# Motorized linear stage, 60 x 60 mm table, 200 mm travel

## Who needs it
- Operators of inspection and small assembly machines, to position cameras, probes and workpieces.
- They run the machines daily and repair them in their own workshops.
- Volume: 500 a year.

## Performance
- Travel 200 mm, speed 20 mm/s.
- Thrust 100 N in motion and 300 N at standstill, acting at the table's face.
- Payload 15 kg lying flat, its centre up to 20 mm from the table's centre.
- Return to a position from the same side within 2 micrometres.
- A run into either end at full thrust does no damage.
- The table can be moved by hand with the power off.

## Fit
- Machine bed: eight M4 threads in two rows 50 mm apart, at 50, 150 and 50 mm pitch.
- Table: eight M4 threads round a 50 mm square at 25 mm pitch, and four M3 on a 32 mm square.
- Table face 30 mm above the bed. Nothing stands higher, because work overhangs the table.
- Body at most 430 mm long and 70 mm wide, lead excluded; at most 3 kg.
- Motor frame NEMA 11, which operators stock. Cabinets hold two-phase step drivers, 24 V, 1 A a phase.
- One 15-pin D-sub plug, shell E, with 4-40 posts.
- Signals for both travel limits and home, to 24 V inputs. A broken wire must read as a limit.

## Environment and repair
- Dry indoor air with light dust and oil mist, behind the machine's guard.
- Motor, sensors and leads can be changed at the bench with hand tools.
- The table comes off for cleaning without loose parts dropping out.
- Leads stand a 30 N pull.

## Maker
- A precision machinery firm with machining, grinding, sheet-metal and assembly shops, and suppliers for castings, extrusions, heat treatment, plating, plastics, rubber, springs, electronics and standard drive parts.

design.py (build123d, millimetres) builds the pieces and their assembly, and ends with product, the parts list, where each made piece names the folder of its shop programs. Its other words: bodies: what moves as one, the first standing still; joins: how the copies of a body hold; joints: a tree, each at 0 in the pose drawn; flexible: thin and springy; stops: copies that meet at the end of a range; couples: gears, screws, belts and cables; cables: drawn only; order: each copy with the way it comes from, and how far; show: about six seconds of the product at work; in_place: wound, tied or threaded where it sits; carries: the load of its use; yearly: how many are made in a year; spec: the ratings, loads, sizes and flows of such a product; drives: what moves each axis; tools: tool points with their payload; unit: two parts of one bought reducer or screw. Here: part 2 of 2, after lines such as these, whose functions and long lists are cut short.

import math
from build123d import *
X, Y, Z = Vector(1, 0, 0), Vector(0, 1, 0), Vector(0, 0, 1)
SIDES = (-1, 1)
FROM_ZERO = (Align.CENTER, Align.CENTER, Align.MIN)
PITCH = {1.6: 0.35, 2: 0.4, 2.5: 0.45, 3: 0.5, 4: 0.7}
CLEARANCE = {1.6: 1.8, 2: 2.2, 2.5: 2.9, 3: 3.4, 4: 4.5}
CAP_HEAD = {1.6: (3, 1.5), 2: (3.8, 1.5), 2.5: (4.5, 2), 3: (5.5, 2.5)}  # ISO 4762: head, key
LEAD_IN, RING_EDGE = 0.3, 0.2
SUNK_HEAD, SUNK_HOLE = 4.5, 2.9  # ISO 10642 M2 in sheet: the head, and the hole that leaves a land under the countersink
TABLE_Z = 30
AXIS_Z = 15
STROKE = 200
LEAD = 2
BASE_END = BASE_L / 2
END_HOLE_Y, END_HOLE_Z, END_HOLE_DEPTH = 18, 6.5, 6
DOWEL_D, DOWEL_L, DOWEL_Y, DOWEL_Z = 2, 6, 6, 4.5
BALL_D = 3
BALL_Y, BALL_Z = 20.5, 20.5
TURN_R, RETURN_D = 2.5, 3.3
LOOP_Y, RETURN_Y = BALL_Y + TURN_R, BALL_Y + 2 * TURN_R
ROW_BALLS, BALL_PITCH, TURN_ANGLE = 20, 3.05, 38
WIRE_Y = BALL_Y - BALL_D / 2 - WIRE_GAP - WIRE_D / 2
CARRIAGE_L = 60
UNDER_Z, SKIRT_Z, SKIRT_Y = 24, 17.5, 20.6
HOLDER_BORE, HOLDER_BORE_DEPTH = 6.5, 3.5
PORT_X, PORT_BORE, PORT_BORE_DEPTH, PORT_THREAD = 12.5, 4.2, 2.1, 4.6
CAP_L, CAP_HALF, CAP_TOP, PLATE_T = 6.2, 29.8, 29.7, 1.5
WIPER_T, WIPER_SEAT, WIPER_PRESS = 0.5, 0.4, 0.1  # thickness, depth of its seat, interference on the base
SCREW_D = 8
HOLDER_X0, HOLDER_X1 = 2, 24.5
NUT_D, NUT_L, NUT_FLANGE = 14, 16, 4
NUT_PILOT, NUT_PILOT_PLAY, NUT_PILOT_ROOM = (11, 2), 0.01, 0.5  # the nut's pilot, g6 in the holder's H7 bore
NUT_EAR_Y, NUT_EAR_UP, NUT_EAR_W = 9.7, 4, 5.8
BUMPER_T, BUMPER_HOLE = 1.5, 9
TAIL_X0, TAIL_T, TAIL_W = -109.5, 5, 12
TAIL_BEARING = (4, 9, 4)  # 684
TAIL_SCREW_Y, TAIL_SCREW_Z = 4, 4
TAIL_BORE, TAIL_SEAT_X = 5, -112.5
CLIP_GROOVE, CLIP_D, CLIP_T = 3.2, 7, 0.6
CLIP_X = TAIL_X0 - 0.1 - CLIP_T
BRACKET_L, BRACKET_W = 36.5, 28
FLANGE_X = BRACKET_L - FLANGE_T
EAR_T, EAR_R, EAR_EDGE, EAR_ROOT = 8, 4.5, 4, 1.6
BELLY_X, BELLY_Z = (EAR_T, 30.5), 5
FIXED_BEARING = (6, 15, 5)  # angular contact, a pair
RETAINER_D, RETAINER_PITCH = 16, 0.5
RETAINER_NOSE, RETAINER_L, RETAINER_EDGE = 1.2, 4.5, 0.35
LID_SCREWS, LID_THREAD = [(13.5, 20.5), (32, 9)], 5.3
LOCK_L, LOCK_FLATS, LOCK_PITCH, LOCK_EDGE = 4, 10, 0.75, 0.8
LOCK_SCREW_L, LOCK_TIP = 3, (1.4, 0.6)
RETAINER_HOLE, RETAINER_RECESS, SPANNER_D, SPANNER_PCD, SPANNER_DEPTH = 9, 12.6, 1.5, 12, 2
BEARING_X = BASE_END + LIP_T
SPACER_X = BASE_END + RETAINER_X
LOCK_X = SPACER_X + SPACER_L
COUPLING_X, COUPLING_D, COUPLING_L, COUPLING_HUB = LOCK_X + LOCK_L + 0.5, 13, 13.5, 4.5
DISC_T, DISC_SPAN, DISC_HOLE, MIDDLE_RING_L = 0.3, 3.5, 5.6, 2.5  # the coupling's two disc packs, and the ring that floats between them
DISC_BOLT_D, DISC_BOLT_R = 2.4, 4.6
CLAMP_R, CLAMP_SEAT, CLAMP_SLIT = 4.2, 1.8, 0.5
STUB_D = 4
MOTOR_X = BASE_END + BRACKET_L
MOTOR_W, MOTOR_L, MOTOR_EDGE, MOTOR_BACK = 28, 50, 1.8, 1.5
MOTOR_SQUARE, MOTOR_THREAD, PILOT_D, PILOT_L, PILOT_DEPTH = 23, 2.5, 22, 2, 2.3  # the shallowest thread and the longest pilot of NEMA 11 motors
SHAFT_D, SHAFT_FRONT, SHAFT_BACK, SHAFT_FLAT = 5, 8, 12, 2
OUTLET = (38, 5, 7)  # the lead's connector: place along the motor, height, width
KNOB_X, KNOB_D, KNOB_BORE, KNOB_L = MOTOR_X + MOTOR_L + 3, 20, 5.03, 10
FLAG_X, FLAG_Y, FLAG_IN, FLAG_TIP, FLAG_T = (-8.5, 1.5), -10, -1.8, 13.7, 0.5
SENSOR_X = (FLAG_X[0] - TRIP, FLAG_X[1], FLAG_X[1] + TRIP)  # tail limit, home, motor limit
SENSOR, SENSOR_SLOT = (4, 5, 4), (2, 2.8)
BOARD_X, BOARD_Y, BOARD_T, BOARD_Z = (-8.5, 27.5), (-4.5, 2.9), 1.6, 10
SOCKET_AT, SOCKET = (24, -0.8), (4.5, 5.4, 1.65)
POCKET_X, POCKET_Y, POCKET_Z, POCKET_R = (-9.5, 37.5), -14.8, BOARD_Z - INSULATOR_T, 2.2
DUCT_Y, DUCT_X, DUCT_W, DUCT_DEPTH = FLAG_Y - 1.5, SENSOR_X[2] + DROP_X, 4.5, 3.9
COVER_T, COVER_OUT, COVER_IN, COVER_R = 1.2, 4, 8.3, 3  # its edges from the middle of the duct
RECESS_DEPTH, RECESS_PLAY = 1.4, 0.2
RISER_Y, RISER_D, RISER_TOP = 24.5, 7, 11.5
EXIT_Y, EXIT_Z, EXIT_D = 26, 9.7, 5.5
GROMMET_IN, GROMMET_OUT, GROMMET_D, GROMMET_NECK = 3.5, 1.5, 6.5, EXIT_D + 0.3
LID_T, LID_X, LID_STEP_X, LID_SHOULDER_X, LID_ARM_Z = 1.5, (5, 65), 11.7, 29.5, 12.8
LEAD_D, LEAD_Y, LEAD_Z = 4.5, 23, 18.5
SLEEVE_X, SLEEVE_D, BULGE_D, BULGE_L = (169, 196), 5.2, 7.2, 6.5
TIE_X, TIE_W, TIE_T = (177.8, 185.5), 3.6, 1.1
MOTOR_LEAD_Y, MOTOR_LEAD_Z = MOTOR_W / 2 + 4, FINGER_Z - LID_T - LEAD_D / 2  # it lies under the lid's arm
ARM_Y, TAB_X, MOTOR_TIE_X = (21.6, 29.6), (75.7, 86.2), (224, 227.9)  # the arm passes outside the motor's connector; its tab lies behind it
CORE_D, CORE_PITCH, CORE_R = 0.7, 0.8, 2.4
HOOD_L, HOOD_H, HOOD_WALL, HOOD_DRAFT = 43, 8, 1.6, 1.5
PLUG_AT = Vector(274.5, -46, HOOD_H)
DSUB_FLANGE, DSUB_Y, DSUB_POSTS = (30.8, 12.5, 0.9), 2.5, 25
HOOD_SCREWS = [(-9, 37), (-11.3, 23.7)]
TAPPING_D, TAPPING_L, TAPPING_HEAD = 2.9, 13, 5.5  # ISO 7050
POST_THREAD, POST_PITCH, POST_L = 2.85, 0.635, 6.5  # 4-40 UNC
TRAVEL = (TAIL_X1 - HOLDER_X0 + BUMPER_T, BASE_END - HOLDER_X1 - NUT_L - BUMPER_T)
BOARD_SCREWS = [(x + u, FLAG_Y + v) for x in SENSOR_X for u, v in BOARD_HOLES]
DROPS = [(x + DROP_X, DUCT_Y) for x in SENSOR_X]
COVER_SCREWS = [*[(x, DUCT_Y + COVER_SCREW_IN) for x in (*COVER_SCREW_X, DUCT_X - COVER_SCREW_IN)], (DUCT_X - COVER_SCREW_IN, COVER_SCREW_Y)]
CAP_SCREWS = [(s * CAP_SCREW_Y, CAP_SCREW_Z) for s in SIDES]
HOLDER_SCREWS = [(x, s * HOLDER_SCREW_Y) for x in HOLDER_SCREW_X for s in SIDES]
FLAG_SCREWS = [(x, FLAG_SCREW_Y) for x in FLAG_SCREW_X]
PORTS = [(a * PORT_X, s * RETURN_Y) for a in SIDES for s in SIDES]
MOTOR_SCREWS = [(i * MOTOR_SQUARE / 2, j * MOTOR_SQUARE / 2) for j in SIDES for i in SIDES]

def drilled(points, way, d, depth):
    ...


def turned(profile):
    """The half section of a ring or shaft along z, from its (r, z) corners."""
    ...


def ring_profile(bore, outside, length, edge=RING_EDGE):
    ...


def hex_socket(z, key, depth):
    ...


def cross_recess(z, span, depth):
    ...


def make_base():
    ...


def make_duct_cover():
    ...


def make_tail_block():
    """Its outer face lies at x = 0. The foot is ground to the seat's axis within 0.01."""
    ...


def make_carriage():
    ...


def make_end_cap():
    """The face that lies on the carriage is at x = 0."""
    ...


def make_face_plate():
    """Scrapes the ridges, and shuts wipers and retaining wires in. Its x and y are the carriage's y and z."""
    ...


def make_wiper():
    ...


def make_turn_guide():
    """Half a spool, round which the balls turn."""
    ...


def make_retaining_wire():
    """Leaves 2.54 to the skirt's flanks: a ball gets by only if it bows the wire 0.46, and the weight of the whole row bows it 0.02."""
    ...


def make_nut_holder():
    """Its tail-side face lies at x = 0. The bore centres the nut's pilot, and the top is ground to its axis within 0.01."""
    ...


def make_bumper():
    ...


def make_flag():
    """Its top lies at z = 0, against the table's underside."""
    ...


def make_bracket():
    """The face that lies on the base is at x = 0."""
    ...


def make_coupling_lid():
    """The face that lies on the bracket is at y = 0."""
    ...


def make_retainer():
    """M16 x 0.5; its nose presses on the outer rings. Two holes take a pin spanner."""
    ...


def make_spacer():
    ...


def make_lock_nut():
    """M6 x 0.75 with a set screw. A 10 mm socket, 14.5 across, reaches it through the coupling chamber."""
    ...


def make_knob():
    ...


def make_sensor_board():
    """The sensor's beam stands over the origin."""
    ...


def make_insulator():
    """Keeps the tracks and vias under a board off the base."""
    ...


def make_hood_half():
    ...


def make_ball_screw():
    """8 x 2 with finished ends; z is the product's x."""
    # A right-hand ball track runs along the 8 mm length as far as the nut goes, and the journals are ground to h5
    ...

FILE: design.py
def make_ball_nut():
    """The flange's face is at z = 0, with the pilot below it."""
    with BuildPart() as nut:
        Cylinder(NUT_D / 2, NUT_L, align=FROM_ZERO)
        Cylinder((NUT_PILOT[0] - NUT_PILOT_PLAY) / 2, NUT_PILOT[1], align=(Align.CENTER, Align.CENTER, Align.MAX))
        chamfer(nut.edges().group_by(Axis.Z)[0], LEAD_IN)
        with BuildSketch():
            with Locations((0, NUT_EAR_UP)):
                SlotCenterToCenter(2 * NUT_EAR_Y, NUT_EAR_W)
        extrude(amount=NUT_FLANGE)
        drilled([(s * NUT_EAR_Y, NUT_EAR_UP, 0) for s in SIDES], Z, CLEARANCE[3], NUT_FLANGE)
        drilled([(0, 0, NUT_L)], -Z, SCREW_D + 0.06, NUT_L + NUT_PILOT[1])
    return nut.part


FIXED_PCD, FIXED_BALL, FIXED_BALLS = 10.7, 2.4, 11


def make_fixed_bearing_outer():
    """Outer ring, balls and cage."""
    _, outside, width = FIXED_BEARING
    with BuildPart() as ring:
        revolve(turned(ring_profile(RETAINER_RECESS, outside, width)), Axis.Z)
        with Locations((0, 0, width / 2)):
            Cylinder(FIXED_PCD / 2 + 0.3, 0.6)
            Cylinder(FIXED_PCD / 2 - 0.3, 0.6, mode=Mode.SUBTRACT)
            with PolarLocations(FIXED_PCD / 2, FIXED_BALLS):
                Sphere(FIXED_BALL / 2)
    return ring.part


def make_fixed_bearing_inner():
    bore, _, width = FIXED_BEARING
    with BuildPart() as ring:
        revolve(turned(ring_profile(bore, 8.7, width)), Axis.Z)
        with Locations((0, 0, width / 2)):
            Torus(FIXED_PCD / 2, FIXED_BALL / 2 + 0.02, mode=Mode.SUBTRACT)
    return ring.part


def make_tail_bearing_outer():
    _, outside, width = TAIL_BEARING
    with BuildPart() as ring:
        revolve(turned(ring_profile(5.7, outside, width, 0.15)), Axis.Z)
        for z in (0, width - 0.3):
            drilled([(0, 0, z)], Z, 7.8, 0.3)
    return ring.part


def make_tail_bearing_inner():
    bore, _, width = TAIL_BEARING
    with BuildPart() as ring:
        revolve(turned(ring_profile(bore, 5.6, width, 0.1)), Axis.Z)
    return ring.part


CLAMP_Z = (COUPLING_HUB / 2, COUPLING_L - COUPLING_HUB / 2)


def make_coupling():
    """Two slit hubs, two disc packs and a floating ring. Each pack bends by 1 degree, so the motor's shaft may lie 0.06 off the screw's; its pilot holds it within 0.04."""
    r, middle = COUPLING_D / 2, COUPLING_L / 2
    with BuildPart() as coupling:
        for z, bore in ((0, STUB_D), (COUPLING_L - COUPLING_HUB, SHAFT_D)):
            revolve(turned([(u, z + v) for u, v in ring_profile(bore, COUPLING_D, COUPLING_HUB, 0.3)]), Axis.Z)
            with Locations((0, 0, z)):
                Box(CLAMP_SLIT, r, COUPLING_HUB, align=(Align.CENTER, Align.MIN, Align.MIN), mode=Mode.SUBTRACT)
        with Locations((0, 0, middle)):
            Cylinder(r, MIDDLE_RING_L)
            with Locations(*[(0, 0, s * DISC_SPAN / 2) for s in SIDES]):
                Cylinder(r - 0.3, DISC_T)
            Cylinder(DISC_HOLE / 2, DISC_SPAN + DISC_T, mode=Mode.SUBTRACT)
            with PolarLocations(DISC_BOLT_R, 2, 135):
                Cylinder(DISC_BOLT_D / 2, DISC_SPAN)
        with Locations((0, 0, COUPLING_HUB), (0, 0, middle + DISC_SPAN / 2)):
            with PolarLocations(DISC_BOLT_R, 2, 45):
                Cylinder(DISC_BOLT_D / 2, middle - DISC_SPAN / 2 - COUPLING_HUB, align=FROM_ZERO)
        seats = [(CLAMP_SEAT, CLAMP_R, z) for z in CLAMP_Z]
        drilled(seats, X, CAP_HEAD[1.6][0] + 0.2, r)
        drilled(seats, -X, CLEARANCE[1.6], CLAMP_SEAT)
        drilled(seats, -X, 1.6, COUPLING_D)
    return coupling.part


ROTOR_D, ROTOR_Z = 15, (8, MOTOR_L - 10)


def make_motor():
    """Stator and end bells; the mounting face is at z = 0."""
    half = MOTOR_W / 2
    with BuildPart() as motor:
        with BuildSketch() as frame:
            Rectangle(MOTOR_W, MOTOR_W)
            chamfer(frame.vertices(), MOTOR_EDGE)
        extrude(amount=MOTOR_L)
        drilled([(1.1 * x, 1.1 * y, MOTOR_L) for x, y in MOTOR_SCREWS], -Z, 8, MOTOR_BACK)
        Cylinder(PILOT_D / 2 - 0.02, PILOT_L, align=(Align.CENTER, Align.CENTER, Align.MAX))
        with Locations((half, -OUTLET[2] / 2 + 1, OUTLET[0])):
            Box(OUTLET[1] + 2, OUTLET[2], 8, align=(Align.MIN, Align.CENTER, Align.MAX))
        drilled([(0, 0, -PILOT_L)], Z, SHAFT_D + 0.06, MOTOR_L + PILOT_L)
        drilled([(0, 0, ROTOR_Z[0] - 0.05)], Z, ROTOR_D + 0.2, ROTOR_Z[1] - ROTOR_Z[0] + 0.1)
        drilled([(x, y, 0) for x, y in MOTOR_SCREWS], Z, 2.5, MOTOR_THREAD)
    return motor.part


def make_rotor():
    r, end = SHAFT_D / 2, MOTOR_L + SHAFT_BACK
    profile = [(0, -SHAFT_FRONT), (r - 0.3, -SHAFT_FRONT), (r, 0.3 - SHAFT_FRONT), (r, ROTOR_Z[0]), (ROTOR_D / 2, ROTOR_Z[0]), (ROTOR_D / 2, ROTOR_Z[1]),
               (r, ROTOR_Z[1]), (r, end - 0.3), (r - 0.3, end), (0, end)]
    with BuildPart() as rotor:
        revolve(turned(profile), Axis.Z)
        with Locations((-SHAFT_FLAT, 0, MOTOR_L + 2)):
            Box(r, SHAFT_D, SHAFT_BACK, align=(Align.MAX, Align.CENTER, Align.MIN), mode=Mode.SUBTRACT)
    return rotor.part


def make_sensor():
    with BuildPart() as sensor:
        Box(*SENSOR, align=FROM_ZERO)
        with Locations((0, 0, SENSOR[2] - SENSOR_SLOT[1])):
            Box(SENSOR[0], *SENSOR_SLOT, align=FROM_ZERO, mode=Mode.SUBTRACT)
    return sensor.part


def make_sensor_socket():
    """The socket with its plug in it."""
    with BuildPart() as socket:
        Box(*SOCKET, align=FROM_ZERO)
        with Locations((SOCKET[0] / 2, 0, SOCKET[2])):
            Box(1, 3.6, 1.3, align=(Align.MAX, Align.CENTER, Align.MAX), mode=Mode.SUBTRACT)
    return socket.part


def d_shape(width, height, z):
    with BuildSketch(Plane.XY.offset(z)) as outline:
        Trapezoid(width, height, 80, rotation=180)
        fillet(outline.vertices(), height / 4)
    return outline.sketch


DSUB_PINS = [(2.29 * (k - 2) + (0.57 if row == 0 else -0.57), 1.98 * row) for row in (1, 0, -1) for k in range(5)]


def make_dsub():
    """15 pins in shell E; the flange's front is at z = 0 and the pins point to +z."""
    w, h, t = DSUB_FLANGE
    with BuildPart() as dsub:
        with BuildSketch():
            RectangleRounded(w, h, 1)
        extrude(amount=-t)
        extrude(d_shape(18.4, 9.2, 0), amount=6, dir=Z)
        extrude(d_shape(17.5, 8.4, 1), amount=5, dir=Z, mode=Mode.SUBTRACT)
        extrude(d_shape(19.4, 10.6, -t), amount=3.5, dir=-Z)
        with Locations(*[(x, y, -7.5) for x, y in DSUB_PINS]):
            Cylinder(0.4, 13, align=FROM_ZERO)
        posts = [(s * DSUB_POSTS / 2, 0, 0) for s in SIDES]
        with Locations(*posts):
            Cylinder(2.3, 4, align=(Align.CENTER, Align.CENTER, Align.MAX))
        drilled(posts, -Z, POST_THREAD, 4)
    return dsub.part


def make_post():
    with BuildPart() as post:
        with BuildSketch():
            RegularPolygon(4.75 / 2, 6, major_radius=False, rotation=30)
        extrude(amount=POST_L)
        Cylinder(POST_THREAD / 2, 4.5, align=(Align.CENTER, Align.CENTER, Align.MAX))
        drilled([(0, 0, POST_L)], -Z, POST_THREAD, 4.5)
    return post.part


def make_grommet():
    r = LEAD_D / 2
    with BuildPart() as grommet:
        revolve(turned([(r, -GROMMET_IN), (GROMMET_NECK / 2, -GROMMET_IN), (GROMMET_NECK / 2, 0), (GROMMET_D / 2, 0), (GROMMET_D / 2, GROMMET_OUT), (r, GROMMET_OUT)]), Axis.Z)
    return grommet.part


def make_sleeve():
    """Drawn as shrunk on to the lead; the bulge ahead of the ties takes a pull."""
    length, r = SLEEVE_X[1] - SLEEVE_X[0], SLEEVE_D / 2
    with BuildPart() as sleeve:
        with BuildSketch(Plane.XZ):
            with BuildLine():
                Polyline((r, BULGE_L), (r, length), (LEAD_D / 2, length), (LEAD_D / 2, 0), (r, 0))
                ThreePointArc((r, 0), (BULGE_D / 2, BULGE_L / 2), (r, BULGE_L))
            make_face()
        revolve(axis=Axis.Z)
    return sleeve.part


def make_tie(d=SLEEVE_D):
    """Drawn tight round a lead or its sleeve, whose middle is the origin, and the finger under it."""
    r = d / 2
    with BuildPart() as tie:
        with BuildSketch():
            for size, mode in ((TIE_T, Mode.ADD), (0, Mode.SUBTRACT)):
                Circle(r + size, mode=mode)
                Rectangle(2 * (r + size), r + LID_T + size, align=(Align.CENTER, Align.MAX), mode=mode)
            with Locations((0, -r - LID_T - TIE_T / 2)):
                Rectangle(4, 3, align=(Align.CENTER, Align.MAX))
        extrude(amount=TIE_W / 2, both=True)
        fillet(tie.edges().filter_by(GeomType.CIRCLE).group_by(SortBy.RADIUS)[-1], 0.5)
    return tie.part


# ================================================================ standard parts
def shank(d, length):
    tip = 0.12 * d
    return [(0, -length), (d / 2 - tip, -length), (d / 2, tip - length)]


def cap_screw(d, length):
    head, key = CAP_HEAD[d]
    with BuildPart() as screw:
        revolve(turned([*shank(d, length), (d / 2, 0), (head / 2, 0), (head / 2, 0.9 * d), (head / 2 - 0.1 * d, d), (0, d)]), Axis.Z)
        hex_socket(d, key, 0.55 * d)
    return screw.part


def pan_screw(length):
    with BuildPart() as screw:
        revolve(turned([*shank(2, length), (1, 0), (2, 0), (2, 0.7), (1.7, 1.25), (1.2, 1.6), (0, 1.6)]), Axis.Z)
        cross_recess(1.6, 2.1, 1.1)
    return screw.part


def set_screw(d, length):
    with BuildPart() as screw:
        revolve(turned([*shank(d, length), (d / 2, 0), (0, 0)]), Axis.Z)
        hex_socket(0, d / 2, 0.39 * length)
    return screw.part


def sunk_screw(length):
    with BuildPart() as screw:
        revolve(turned([*shank(2, length), (1, 1 - SUNK_HEAD / 2), (SUNK_HEAD / 2, 0), (0, 0)]), Axis.Z)
        hex_socket(0, 1.3, 0.9)
    return screw.part


def make_lock_screw():
    """M2; its brass tip spares the thread that it bears on."""
    with BuildPart() as screw:
        add(set_screw(2, LOCK_SCREW_L - LOCK_TIP[1]))
        with Locations((0, 0, -LOCK_SCREW_L)):
            Cylinder(LOCK_TIP[0] / 2, LOCK_TIP[1], align=FROM_ZERO)
    return screw.part


def make_hood_screw():
    r, cone = TAPPING_D / 2, (TAPPING_HEAD - TAPPING_D) / 2
    with BuildPart() as screw:
        revolve(turned([(0, -TAPPING_L), (0.2, -TAPPING_L), (r, 2.3 - TAPPING_L), (r, -cone), (TAPPING_HEAD / 2, 0), (0, 0)]), Axis.Z)
        cross_recess(0, 3.2, 1.8)
    return screw.part


def make_dowel():
    r = DOWEL_D / 2
    with BuildPart() as dowel:
        revolve(turned([(0, 0), (r - 0.2, 0), (r, 0.2), (r, DOWEL_L - 0.2), (r - 0.2, DOWEL_L), (0, DOWEL_L)]), Axis.Z)
    return dowel.part


def make_ball():
    with BuildPart() as ball:
        Sphere(BALL_D / 2)
    return ball.part


def make_clip():
    with BuildPart() as clip:
        with BuildSketch():
            Circle(CLIP_D / 2)
            Circle(CLIP_GROOVE / 2, mode=Mode.SUBTRACT)
            Polygon((0, 0), (1, -1.35), (CLIP_D / 2, -1.9), (CLIP_D / 2, 1.9), (1, 1.35), align=None, mode=Mode.SUBTRACT)
        extrude(amount=CLIP_T)
    return clip.part


# ================================================================ places
def facing(point, way):
    """A part at point, with its z along way."""
    return Plane(point, z_dir=way).location


def on_axis(x, turn=0):
    """A part on the screw's axis, with its z along the product's x and its x toward the far side."""
    return Plane.YZ.shift_origin((0, 0, AXIS_Z)).offset(x).location * Rot(0, 0, turn)


def on_turn(end, side, angle):
    """A place in a ball turn: 90 degrees at the return bore, -90 at the raceway."""
    a = math.radians(angle)
    return Vector(end * (CARRIAGE_L / 2 + TURN_R * math.cos(a)), side * (LOOP_Y + TURN_R * math.sin(a)), BALL_Z)


def ball_ways():
    """For each ball, in the order of filling: its place, and its way from there round the loop to the middle of the raceway."""
    ways, row = [], [(k + 0.5) * BALL_PITCH for k in range(ROW_BALLS // 2)]
    for s in SIDES:
        for e in SIDES:
            raceway = [Vector(e * x, s * BALL_Y, BALL_Z) for x in row]
            rest = lambda angle: [*[on_turn(e, s, a) for a in range(90, -91, -30) if a <= angle], raceway[0]]
            ways += [[Vector(e * x, s * RETURN_Y, BALL_Z), *rest(90)] for x in row]
            ways += [[on_turn(e, s, a), *rest(a)] for a in (TURN_ANGLE, -TURN_ANGLE)]
            ways += [[place, raceway[0]] for place in raceway[:0:-1]] + [raceway[:1]]
    return ways


BOARD_TOP = BOARD_Z + BOARD_T
CAP_PLACES = [Location((e * CARRIAGE_L / 2, 0, 0), (0, 0, 90 - 90 * e)) for e in SIDES]
WIPER_PLACES = [Plane((CAP_L - WIPER_SEAT + WIPER_T * (s < 0), 0, 0), x_dir=s * Y, z_dir=s * X).location for s in SIDES]
HOOD_PLACES = [Location(PLUG_AT, (0, 180, 0)), Location(PLUG_AT)]
DSUB_PLACE = Location(PLUG_AT + DSUB_Y * Y, (90, 0, 0))

if __name__ == "__main__":
    ball, dowel, cap, guide, wire = make_ball(), make_dowel(), make_end_cap(), make_turn_guide(), make_retaining_wire()
    board, sensor, socket, bumper, hood = make_sensor_board(), make_sensor(), make_sensor_socket(), make_bumper(), make_hood_half()
    outer_ring, inner_ring, tie, post, hood_screw = make_fixed_bearing_outer(), make_fixed_bearing_inner(), make_tie(), make_post(), make_hood_screw()
    plate, wiper, insulator, motor_tie = make_face_plate(), make_wiper(), make_insulator(), make_tie(LEAD_D)
    m16x5, m2x4, m25x6, m25x8 = cap_screw(1.6, 5), cap_screw(2, 4), cap_screw(2.5, 6), cap_screw(2.5, 8)
    pan_m2x5, sunk_m2x4, sunk_m2x10 = pan_screw(5), sunk_screw(4), sunk_screw(10)
    m3x6, m3x8, m3x12 = cap_screw(3, 6), cap_screw(3, 8), cap_screw(3, 12)
    assembly = Compound(children=[
        Location() * make_base(),  # Base-1
        Location((0, 0, RECESS_DEPTH - COVER_T)) * make_duct_cover(),  # Duct cover-1
        *[facing((x, y, RECESS_DEPTH - COVER_T), -Z) * sunk_m2x4 for x, y in COVER_SCREWS],  # Cover screw
        *[Location((x, FLAG_Y, POCKET_Z)) * insulator for x in SENSOR_X],  # Insulator
        *[Location((x, FLAG_Y, BOARD_Z)) * board for x in SENSOR_X],  # Sensor board
        *[Location((x, FLAG_Y, BOARD_TOP)) * sensor for x in SENSOR_X],  # Sensor
        *[Location((x + SOCKET_AT[0], FLAG_Y + SOCKET_AT[1], BOARD_TOP)) * socket for x in SENSOR_X],  # Sensor socket
        *[Location((x, y, BOARD_TOP)) * pan_m2x5 for x, y in BOARD_SCREWS],  # Board screw
        facing((BASE_END, EXIT_Y, EXIT_Z), X) * make_grommet(),  # Grommet-1
        *[facing((BASE_END - DOWEL_L / 2, s * DOWEL_Y, DOWEL_Z), X) * dowel for s in SIDES],  # Dowel
        Location((TAIL_X0, 0, 0)) * make_tail_block(),  # Tail block-1
        *[facing((TAIL_SEAT_X, s * TAIL_SCREW_Y, TAIL_SCREW_Z), -X) * m25x8 for s in SIDES],  # Tail screw
        on_axis(TAIL_X0) * make_tail_bearing_outer(),  # Tail bearing outer-1
        on_axis(TAIL_X0) * make_tail_bearing_inner(),  # Tail bearing inner-1
        on_axis(CLIP_X, -90) * make_clip(),  # Clip-1

        Location() * make_carriage(),  # Carriage-1
        *[place * cap for place in CAP_PLACES],  # End cap
        *[place * Location((0, s * LOOP_Y, BALL_Z)) * guide for place in CAP_PLACES for s in SIDES],  # Turn guide
        *[place * seat * wiper for place in CAP_PLACES for seat in WIPER_PLACES],  # Wiper
        *[place * Plane.YZ.offset(CAP_L).location * plate for place in CAP_PLACES],  # Face plate
        *[place * facing((CAP_L + PLATE_T, y, z), X) * sunk_m2x10 for place in CAP_PLACES for y, z in CAP_SCREWS],  # Cap screw
        *[Location(way[0]) * ball for way in ball_ways()],  # Ball
        *[Location((0, s * WIRE_Y, BALL_Z), (0, 0, 90 - 90 * s)) * wire for s in SIDES],  # Retaining wire
        *[Location((x, y, TABLE_Z - PORT_BORE_DEPTH)) * m2x4 for x, y in PORTS],  # Grease plug
        Location((0, 0, UNDER_Z)) * make_flag(),  # Flag-1
        *[facing((x, y, UNDER_Z - FLAG_T), -Z) * pan_m2x5 for x, y in FLAG_SCREWS],  # Flag screw
        Location((HOLDER_X0, 0, 0)) * make_nut_holder(),  # Nut holder-1
        *[Location((x, y, TABLE_Z - HOLDER_BORE_DEPTH)) * m3x6 for x, y in HOLDER_SCREWS],  # Holder screw
        on_axis(HOLDER_X1) * make_ball_nut(),  # Ball nut-1
        *[facing((HOLDER_X1 + NUT_FLANGE, s * NUT_EAR_Y, AXIS_Z + NUT_EAR_UP), X) * m3x8 for s in SIDES],  # Flange screw
        *[on_axis(x) * bumper for x in (HOLDER_X0 - BUMPER_T, HOLDER_X1 + NUT_L)],  # Bumper

        on_axis(0) * make_ball_screw(),  # Ball screw-1
        Location((BASE_END, 0, 0)) * make_bracket(),  # Bracket-1
        *[facing((BASE_END + EAR_T, s * END_HOLE_Y, END_HOLE_Z), X) * m3x12 for s in SIDES],  # Bracket screw
        *[on_axis(BEARING_X + k * FIXED_BEARING[2]) * outer_ring for k in range(2)],  # Fixed bearing outer
        *[on_axis(BEARING_X + k * FIXED_BEARING[2]) * inner_ring for k in range(2)],  # Fixed bearing inner
        on_axis(SPACER_X) * make_retainer(),  # Retainer-1
        on_axis(SPACER_X) * make_spacer(),  # Spacer-1
        on_axis(LOCK_X, -90) * make_lock_nut(),  # Lock nut-1
        facing((LOCK_X + LOCK_L / 2, FIXED_BEARING[0] / 2 + LOCK_SCREW_L, AXIS_Z), Y) * make_lock_screw(),  # Lock screw-1
        on_axis(COUPLING_X) * make_coupling(),  # Coupling-1
        *[facing((COUPLING_X + z, CLAMP_SEAT, AXIS_Z + CLAMP_R), Y) * m16x5 for z in CLAMP_Z],  # Clamp screw
        on_axis(MOTOR_X) * make_motor(),  # Motor-1
        on_axis(MOTOR_X) * make_rotor(),  # Rotor-1
        *[facing((BASE_END + BELLY_X[1], y, AXIS_Z + z), -X) * m25x8 for y, z in MOTOR_SCREWS[:2]],  # Lower motor screw
        *[facing((BASE_END + FLANGE_X, y, AXIS_Z + z), -X) * m25x6 for y, z in MOTOR_SCREWS[2:]],  # Upper motor screw
        on_axis(KNOB_X, 180) * make_knob(),  # Knob-1
        facing((KNOB_X + KNOB_L / 2, -SHAFT_FLAT - 6, AXIS_Z), -Y) * set_screw(3, 6),  # Knob screw-1
        Location((BASE_END, BRACKET_W / 2, 0)) * make_coupling_lid(),  # Coupling lid-1
        *[facing((BASE_END + x, BRACKET_W / 2 + LID_T, z), Y) * m3x6 for x, z in LID_SCREWS],  # Lid screw
        facing((SLEEVE_X[0], LEAD_Y, LEAD_Z), X) * make_sleeve(),  # Sleeve-1
        *[Location((x, LEAD_Y, LEAD_Z)) * Plane.YZ.location * tie for x in TIE_X],  # Cable tie
        *[Location((x, MOTOR_LEAD_Y, MOTOR_LEAD_Z)) * Plane.YZ.location * Rot(0, 0, 180) * motor_tie for x in MOTOR_TIE_X],  # Motor lead tie

        *[place * hood for place in HOOD_PLACES],  # Hood half
        *[place * Location((x, y, HOOD_H)) * hood_screw for place in HOOD_PLACES for x, y in HOOD_SCREWS],  # Hood screw
        DSUB_PLACE * make_dsub(),  # D-sub-1
        *[DSUB_PLACE * Location((s * DSUB_POSTS / 2, 0, 0)) * post for s in SIDES],  # Post
    ])


# ================================================================ product
def copies(name, count, first=1):
    return [f"{name}-{k}" for k in range(first, first + count)]


def put(names, way, travel):
    return {"put": names, "from": list(way), "travel": travel}


def thread(male, d, pitch, start, end):
    return {"male": male, "d": d, "pitch": pitch, "from": list(start), "to": list(end)}


def run(d, *stations):
    return {"d": d, "finish": "black rubber", "through": [["frame", list(point), list(Vector(way).normalized())] for point, way in stations]}


def core(k, lane):
    """One of the three cores of board k: down into the duct, along it, up the riser and into the lead's sheath."""
    r, side, layer = CORE_R, lane * CORE_PITCH, (k - 1) * CORE_PITCH
    drop, y, top, low = DROPS[k][0], DUCT_Y + side, BOARD_TOP + 1, (RECESS_DEPTH + DUCT_DEPTH) / 2 + layer
    x, rise, out = DUCT_X - side, RISER_Y + 0.7 - layer, EXIT_Z + side
    way = [((SENSOR_X[k] + SOCKET_AT[0] + SOCKET[0] / 2 - 1, FLAG_Y + SOCKET_AT[1] + side, top), X), ((drop - r, y, top), X), ((drop, y, top - r), -Z)]
    if drop < DUCT_X:
        way += [((drop, y, low + r), -Z), ((drop + r, y, low), X), ((x - r, y, low), X), ((x, y + r, low), Y)]
    else:
        way += [((x, DUCT_Y, low + r), -Z), ((x, DUCT_Y + r, low), Y)]
    way += [((x, rise - r, low), Y), ((x, rise, low + r), Z), ((x, rise, out - r), Z), ((x + r, rise, out), X)]
    return run(CORE_D, *way, ((BASE_END - GROMMET_IN + 1, EXIT_Y - layer, out), X))


def into_plug(height):
    return [(PLUG_AT + (0, HOOD_L + 1, height), -Y), (PLUG_AT + (0, DSUB_Y + 7.5, height), -Y)]


def fill(name, way):
    """A ball snaps in from below, between the skirt's lower flank and the middle of the retaining wire, and is pushed round to its place."""
    inward = -math.copysign(1, way[-1].Y)
    return {"put": [name], "path": [*[list(b - a) for a, b in zip(way, way[1:])], [0, 4 * inward, -3.9], [0, 0, -10]]}


BALLS = copies("Ball", len(ball_ways()))
BALL_SCREW = "ground ball screw 8 x 2, grade C5, with finished ends, spanner flats and a preloaded nut with an 11 g6 pilot, whose flange is trimmed to two ears"
STEPPER = "stepper motor NEMA 11, 28 x 50, two-phase, 1.8 deg, 24 V 1 A, 0.12 N m, double shaft cut to 8 and 12, keyed 4-way lead connector"
ANGULAR = "angular contact ball bearing 6 x 15 x 5 (size 719/6), open, matched back to back"
STEEL_SCREW = "stainless steel"

product = {
    "name": "Motorized linear stage, 60 x 60 table, 200 travel",
    "yearly": 500,
    "pieces": {
        "Base": {"folder": "base", "material": "stainless steel 420", "finish": "stainless steel"},
        "Carriage": {"folder": "carriage", "material": "stainless steel 420", "finish": "stainless steel"},
        "End cap": {"folder": "end_cap", "material": "acetal (POM)", "finish": "#cfd1d2 plastic"},
        "Turn guide": {"folder": "turn_guide", "material": "acetal (POM)", "finish": "#cfd1d2 plastic"},
        "Face plate": {"folder": "face_plate", "material": "stainless steel 304", "finish": "stainless steel"},
        "Wiper": {"folder": "wiper", "material": "rubber NBR", "finish": "black rubber"},
        "Retaining wire": {"folder": "retaining_wire", "material": "stainless spring steel 301", "finish": "stainless steel", "flexible": True},
        "Nut holder": {"folder": "nut_holder", "material": "steel C45", "finish": "blackened steel"},
        "Bumper": {"folder": "bumper", "material": "TPU", "finish": "black rubber"},  # urethane, 90 Shore A
        "Flag": {"folder": "flag", "material": "stainless steel 304", "finish": "stainless steel"},
        "Sensor board": {"folder": "sensor_board", "material": "FR4", "finish": "green plastic"},
        "Insulator": {"folder": "insulator", "material": "PET", "finish": "black plastic"},
        "Duct cover": {"folder": "duct_cover", "material": "stainless steel 304", "finish": "stainless steel"},
        "Tail block": {"folder": "tail_block", "material": "stainless steel 303", "finish": "stainless steel"},
        "Bracket": {"folder": "bracket", "material": "aluminium 6061-T6", "finish": "aluminium"},
        "Retainer": {"folder": "retainer", "material": "free-cutting steel 11SMnPb30", "finish": "blackened steel",
                     "threads": [thread(True, RETAINER_D, RETAINER_PITCH, RETAINER_NOSE * Z, RETAINER_L * Z)]},
        "Spacer": {"folder": "spacer", "material": "stainless steel 303", "finish": "stainless steel"},
        "Lock nut": {"folder": "lock_nut", "material": "stainless steel 303", "finish": "stainless steel"},
        "Knob": {"folder": "knob", "material": "aluminium 6061-T6", "finish": "black anodised aluminium"},
        "Coupling lid": {"folder": "coupling_lid", "material": "aluminium 5052-H32", "finish": "aluminium"},
        "Hood half": {"folder": "hood_half", "material": "ABS", "finish": "#1c1c1c plastic"},

        "Ball screw": {"bought": BALL_SCREW, "material": "bearing steel 100Cr6", "finish": "steel", "grams": 104,
                       "threads": [thread(True, FIXED_BEARING[0], LOCK_PITCH, (COUPLING_X - 0.3) * Z, (LOCK_X - 0.3) * Z)]},
        "Ball nut": {"bought": BALL_SCREW, "material": "bearing steel 100Cr6", "finish": "steel", "grams": 15},
        "Motor": {"bought": STEPPER, "finish": "#1c1c1c paint", "grams": 150,
                  "threads": [thread(False, 2.5, PITCH[2.5], (x, y, 0), (x, y, MOTOR_THREAD)) for x, y in MOTOR_SCREWS]},
        "Rotor": {"bought": STEPPER, "finish": "steel", "grams": 45},
        "Coupling": {"bought": "double-disc flexible clamp coupling 13 x 13.5, bores 4 and 5, 0.35 N m, for 0.06 of offset", "material": "aluminium 7075-T6", "finish": "aluminium", "grams": 4,
                     "threads": [thread(False, 1.6, PITCH[1.6], (-CLAMP_SLIT / 2, CLAMP_R, z), (-4.5, CLAMP_R, z)) for z in CLAMP_Z]},
        "Fixed bearing outer": {"bought": ANGULAR, "material": "bearing steel 100Cr6", "finish": "dark steel", "grams": 2.6},
        "Fixed bearing inner": {"bought": ANGULAR, "material": "bearing steel 100Cr6", "finish": "dark steel", "grams": 1},
        "Tail bearing outer": {"bought": "BEARING 684", "finish": "dark steel"},
        "Tail bearing inner": {"bought": "BEARING 684", "finish": "dark steel"},
        "Ball": {"bought": "BALL 3"},
        "Sensor": {"bought": "slotted photo-interrupter RPI-0226, 2 mm slot", "finish": "black plastic", "grams": 0.1},
        "Sensor socket": {"bought": "keyed wire-to-board connector Pico-EZmate, 3 ways, socket and plug", "finish": "black plastic", "grams": 0.1},
        "D-sub": {"bought": "D-sub plug DE-15, solder cups, 3 A, with 4-40 clinch nuts", "finish": "nickel", "grams": 7,
                  "threads": [thread(False, POST_THREAD, POST_PITCH, (s * DSUB_POSTS / 2, 0, 0), (s * DSUB_POSTS / 2, 0, -4)) for s in SIDES]},
        "Post": {"bought": "D-sub locking post 4-40", "material": "brass C360", "finish": "nickel", "grams": 1,
                 "threads": [thread(True, POST_THREAD, POST_PITCH, (0, 0, 0), (0, 0, -4.5))]},
        "Grommet": {"bought": "rubber cable grommet 4.5 x 5.5", "material": "rubber NBR", "finish": "black rubber", "grams": 0.1},
        "Sleeve": {"bought": "adhesive-lined heat-shrink sleeve 9/3 x 27", "material": "LDPE", "finish": "black rubber", "grams": 0.3},
        "Cable tie": {"bought": "cable tie 3.6 x 100", "material": "PA6", "finish": "black plastic", "grams": 0.2},
        "Motor lead tie": {"bought": "cable tie 3.6 x 100", "material": "PA6", "finish": "black plastic", "grams": 0.2},
        "Hood screw": {"bought": "countersunk tapping screw ISO 7050 ST2.9 x 13", "finish": "zinc steel", "grams": 0.6,
                       "threads": [thread(True, TAPPING_D, -1.1, (0, 0, -1.3), (0, 0, -TAPPING_L))]},
        "Dowel": {"bought": "ISO2338 2x6"},
        "Clip": {"bought": "DIN6799 3.2", "finish": "blackened steel"},
        "Board screw": {"bought": "ISO7045 M2x5", "finish": STEEL_SCREW},
        "Cover screw": {"bought": "ISO10642 M2x4", "finish": STEEL_SCREW},
        "Flag screw": {"bought": "ISO7045 M2x5", "finish": STEEL_SCREW},
        "Tail screw": {"bought": "ISO4762 M2.5x8", "finish": STEEL_SCREW},
        "Cap screw": {"bought": "ISO10642 M2x10", "finish": STEEL_SCREW},
        "Grease plug": {"bought": "ISO4762 M2x4", "finish": STEEL_SCREW},
        "Holder screw": {"bought": "ISO4762 M3x6", "finish": STEEL_SCREW},
        "Flange screw": {"bought": "ISO4762 M3x8", "finish": STEEL_SCREW},
        "Bracket screw": {"bought": "ISO4762 M3x12", "finish": STEEL_SCREW},
        "Clamp screw": {"bought": "ISO4762 M1.6x5"},
        "Lower motor screw": {"bought": "ISO4762 M2.5x8", "finish": STEEL_SCREW},
        "Upper motor screw": {"bought": "ISO4762 M2.5x6", "finish": STEEL_SCREW},
        "Lid screw": {"bought": "ISO4762 M3x6", "finish": STEEL_SCREW},
        "Lock screw": {"bought": "socket set screw M2 x 3 with brass tip", "finish": "blackened steel", "grams": 0.05,
                       "threads": [thread(True, 2, PITCH[2], (0, 0, 0), (0, 0, LOCK_TIP[1] - LOCK_SCREW_L))]},
        "Knob screw": {"bought": "ISO4026 M3x6", "finish": STEEL_SCREW},
    },
    "bodies": {
        "frame": ["Base-1"],
        "table": ["Carriage-1", *copies("End cap", 2), *copies("Turn guide", 4), *copies("Wiper", 4), *copies("Face plate", 2), *copies("Cap screw", 4), *BALLS, *copies("Retaining wire", 2),
                  *copies("Grease plug", 4), "Flag-1", *copies("Flag screw", 2), "Nut holder-1", *copies("Holder screw", 4), "Ball nut-1", *copies("Flange screw", 2), *copies("Bumper", 2)],
        "spindle": ["Ball screw-1", *copies("Fixed bearing inner", 2), "Tail bearing inner-1", "Clip-1", "Spacer-1", "Lock nut-1", "Lock screw-1", "Coupling-1",
                    *copies("Clamp screw", 2), "Rotor-1", "Knob-1", "Knob screw-1"],
    },

    "joins": [
        *[[f"{part}-{k}", f"Sensor board-{k}", "solder"] for part in ("Sensor", "Sensor socket") for k in (1, 2, 3)],
        *[[pin, "Base-1", "press"] for pin in copies("Dowel", 2)],  # m6 pins driven into H7, captive between a blind hole and a blind slot; drawn line to line
        ["Grommet-1", "Base-1", "press"],
        ["Bumper-1", "Nut holder-1", "glue"], ["Bumper-2", "Ball nut-1", "glue"],
        *[[w, "End cap-1", "snap"] for w in copies("Retaining wire", 2)],  # hooked into the other cap first, then sprung into this one; the slots keep it level, and the face plates shut it in
        ["Coupling-1", "Ball screw-1", "clamp"], ["Coupling-1", "Rotor-1", "clamp"],
        *[[t, part, "tie"] for t in copies("Cable tie", 2) for part in ("Coupling lid-1", "Sleeve-1")],  # each binds the sensor lead to the lid's finger
        *[[t, "Coupling lid-1", "tie"] for t in copies("Motor lead tie", 2)],  # each binds the motor's lead to the lid's arm
    ],
    "joints": [
        {"name": "X", "type": "slide", "on": "frame", "moves": "table", "at": [0, 0, BALL_Z], "axis": [1, 0, 0], "range": list(TRAVEL)},
        {"name": "screw", "type": "hinge", "on": "frame", "moves": "spindle", "at": [SPACER_X - FIXED_BEARING[2], 0, AXIS_Z], "axis": [1, 0, 0]},
    ],
    "stops": [{"joint": "X", "at": TRAVEL[0], "between": ["Bumper-1", "Tail block-1"]}, {"joint": "X", "at": TRAVEL[1], "between": ["Bumper-2", "Bracket-1"]}],
    "couples": [{"follows": "screw", "drive": "X", "ratio": -360 / LEAD, "between": ["Ball screw-1", "Ball nut-1"], "unit": True}],
    # 0.12 N m, less 0.01 of drag, on a 2 mm lead at 90 % gives 311 N at standstill; 100 N takes 0.045 N m, which the motor gives at 600 rpm.
    # The screw doesn't lock itself: the stage lies flat, bolted down, behind the guard of the machine that it serves.
    "drives": [{"joint": "X", "by": ["Motor-1", "Rotor-1"], "rated": 100, "peak": 300, "speed": 20, "brake": False}],
    "tools": [{"on": "Carriage-1", "at": [0, 0, TABLE_Z], "payload_kg": 15}],
    "carries": [{"on": ["Carriage-1"], "newtons": 147}],
    # Motor rail: 24 V, 1 A a phase, from the step driver in the user's cabinet, whose supply the stop button cuts; pins 1 to 4 of the D-sub, motor lead 4 x 0.25 mm2.
    # Sensor rail: 24 V, 16 mA, from the controller, fused there at 0.5 A; sensor lead 9 x 0.08 mm2 with its screen on the shell.
    # Each board has three cores of its own (24 V, output, 0 V), without a splice: tail limit on pins 5 to 7, home on 8 to 10, motor limit on 11 to 13.
    # The outputs go to controller inputs of 5 mA; open collector, conducting while the beam is clear.
    # The harness is made and tested on the bench, with its grommet and sleeve on it. Its three plugs go in through the exit one by one, and its cores lie in the open duct.
    "cables": [
        *[core(k, lane) for k in range(3) for lane in (-1, 0, 1)],
        run(LEAD_D, ((BASE_END - GROMMET_IN + 1, EXIT_Y, EXIT_Z), X), ((BASE_END + GROMMET_OUT, EXIT_Y, EXIT_Z), X), *[((x, LEAD_Y, LEAD_Z), X) for x in SLEEVE_X],
            ((238, 24, 19), (1, 0.03, -0.05)), ((264, 17, 13.5), (1, -0.8, -0.15)), *into_plug(LEAD_D / 2)),
        run(LEAD_D, *[((x, MOTOR_LEAD_Y, MOTOR_LEAD_Z), X) for x in (MOTOR_X + OUTLET[0], MOTOR_TIE_X[1] + TIE_W / 2)],
            ((248, 21.5, 11), (1, 0, -0.08)), ((264, 17, 8.9), (1, -0.8, -0.15)), *into_plug(-LEAD_D / 2)),
    ],
    "order": [
        put(["Base-1"], Z, 30),
        put(copies("Insulator", 3), Z, 20),
        *[step for k in (1, 2, 3) for step in (
            {"group": f"sensor {k}", "steps": [{"put": [f"Sensor board-{k}"]}, put([f"Sensor-{k}", f"Sensor socket-{k}"], Z, 10)]}, put([f"@sensor {k}"], Z, 20))],
        put(copies("Board screw", 6), Z, 20),
        put(["Grommet-1", *copies("Dowel", 2)], X, 10),
        put(["Duct cover-1"], -Z, 5), put(copies("Cover screw", 4), -Z, 10),
        put(["Tail block-1"], Z, 25),
        # Both loops are closed, and their wires shut in, before the first ball goes in. Grease holds turn guides and wipers in their seats meanwhile.
        {"group": "carriage", "steps": [
            {"put": ["Carriage-1"]},
            *[step for k, e in enumerate(SIDES, 1) for step in (
                {"group": f"cap {k}", "steps": [{"put": [f"End cap-{k}"]}, put(copies("Turn guide", 2, 2 * k - 1), -e * X, 10)]}, put([f"@cap {k}"], e * X, 10))],
            put(["Retaining wire-1"], Y, 12), put(["Retaining wire-2"], -Y, 12),
            *[step for k, e in enumerate(SIDES, 1) for step in (
                put(copies("Wiper", 2, 2 * k - 1), e * X, 10), put([f"Face plate-{k}"], e * X, 10), put(copies("Cap screw", 2, 2 * k - 1), e * X, 15))],
            *[fill(name, way) for name, way in zip(BALLS, ball_ways())],
            put(["Flag-1"], -Z, 15), put(copies("Flag screw", 2), -Z, 15),
            put(copies("Grease plug", 4), Z, 10)]},
        put(["@carriage"], X, BASE_END + CARRIAGE_L),
        {"group": "drive", "steps": [
            {"put": ["Bracket-1"]},
            *[put([f"Fixed bearing outer-{k}", f"Fixed bearing inner-{k}"], X, 40) for k in (1, 2)],
            put(["Retainer-1"], X, 30),
            {"group": "screw", "steps": [
                {"put": ["Ball screw-1", "Ball nut-1"]}, put(["Nut holder-1"], -X, 140), put(copies("Flange screw", 2), X, 20),
                put(["Bumper-1"], -X, 120), put(["Bumper-2"], X, 135)]},
            put(["@screw"], -X, 30),
            put(["Spacer-1"], X, 30),
            put(["Lock nut-1"], X, 25),  # 1.2 N m by a socket, against a spanner on the screw's flats
            put(["Lock screw-1"], Y, 15),
            {"group": "motor", "steps": [
                {"put": ["Motor-1", "Rotor-1"]}, put(["Coupling-1"], -X, 10), put(["Clamp screw-2"], Y, 12), put(["Knob-1"], X, 12), put(["Knob screw-1"], -Y, 12)]},
            put(["@motor"], X, 20),
            put(copies("Upper motor screw", 2), -X, 12),
            {"put": copies("Lower motor screw", 2), "path": [[-8.1, 0, 0], [0, 0, -8]]},
            put(["Clamp screw-1"], Y, 20)]},
        put(["@drive"], X, 260),
        put(copies("Bracket screw", 2), X, 15),  # left loose until the holder is fast
        put(["Tail bearing outer-1", "Tail bearing inner-1"], -X, 45),
        put(["Clip-1"], Z, 15),
        # Ground faces set the heights of nut and tail bearing. Sideways both settle on the screw itself before they are made fast, and so does the bracket in height:
        put(copies("Holder screw", 4), Z, 12),  # tightened with the table run to the motor end and the bracket's top set level; then, there too, the bracket's screws
        put(copies("Tail screw", 2), -X, 45),  # tightened last, through the end face, with the table run to the tail end
        put(["Coupling lid-1"], Y, 20), put(copies("Lid screw", 2), Y, 15),
        put(["Sleeve-1"], Z, 15),
        {"put": copies("Cable tie", 2), "in_place": "tied"},
        {"put": copies("Motor lead tie", 2), "in_place": "tied"},
        {"group": "plug", "steps": [
            {"put": ["Hood half-1"]},
            {"group": "insert", "steps": [{"put": ["D-sub-1"]}, put(copies("Post", 2), -Y, 10)]}, put(["@insert"], Z, 15),
            put(["Hood half-2"], Z, 15), put(copies("Hood screw", 2), -Z, 15), put(copies("Hood screw", 2, 3), Z, 15)]},
        put(["@plug"], -Y, 30),
    ],
    "show": [{"move": {"X": STROKE / 2}, "seconds": 5}, {"move": {"X": -STROKE / 2}, "seconds": 10}, {"move": {"X": 0}, "seconds": 5}],
    "spec": {
        "grams": 2450,
        "volts": 24,
        "mates": [["Bracket-1", "NEMA 11"], ["Carriage-1", "holes 50"]],
        "loads": [{"joint": "X", "newtons": 300}],
        "work": [{"drive": "X", "by": "motor", "out": "X", "travel": STROKE, "newtons": 100, "rated": 300}],
    },
}
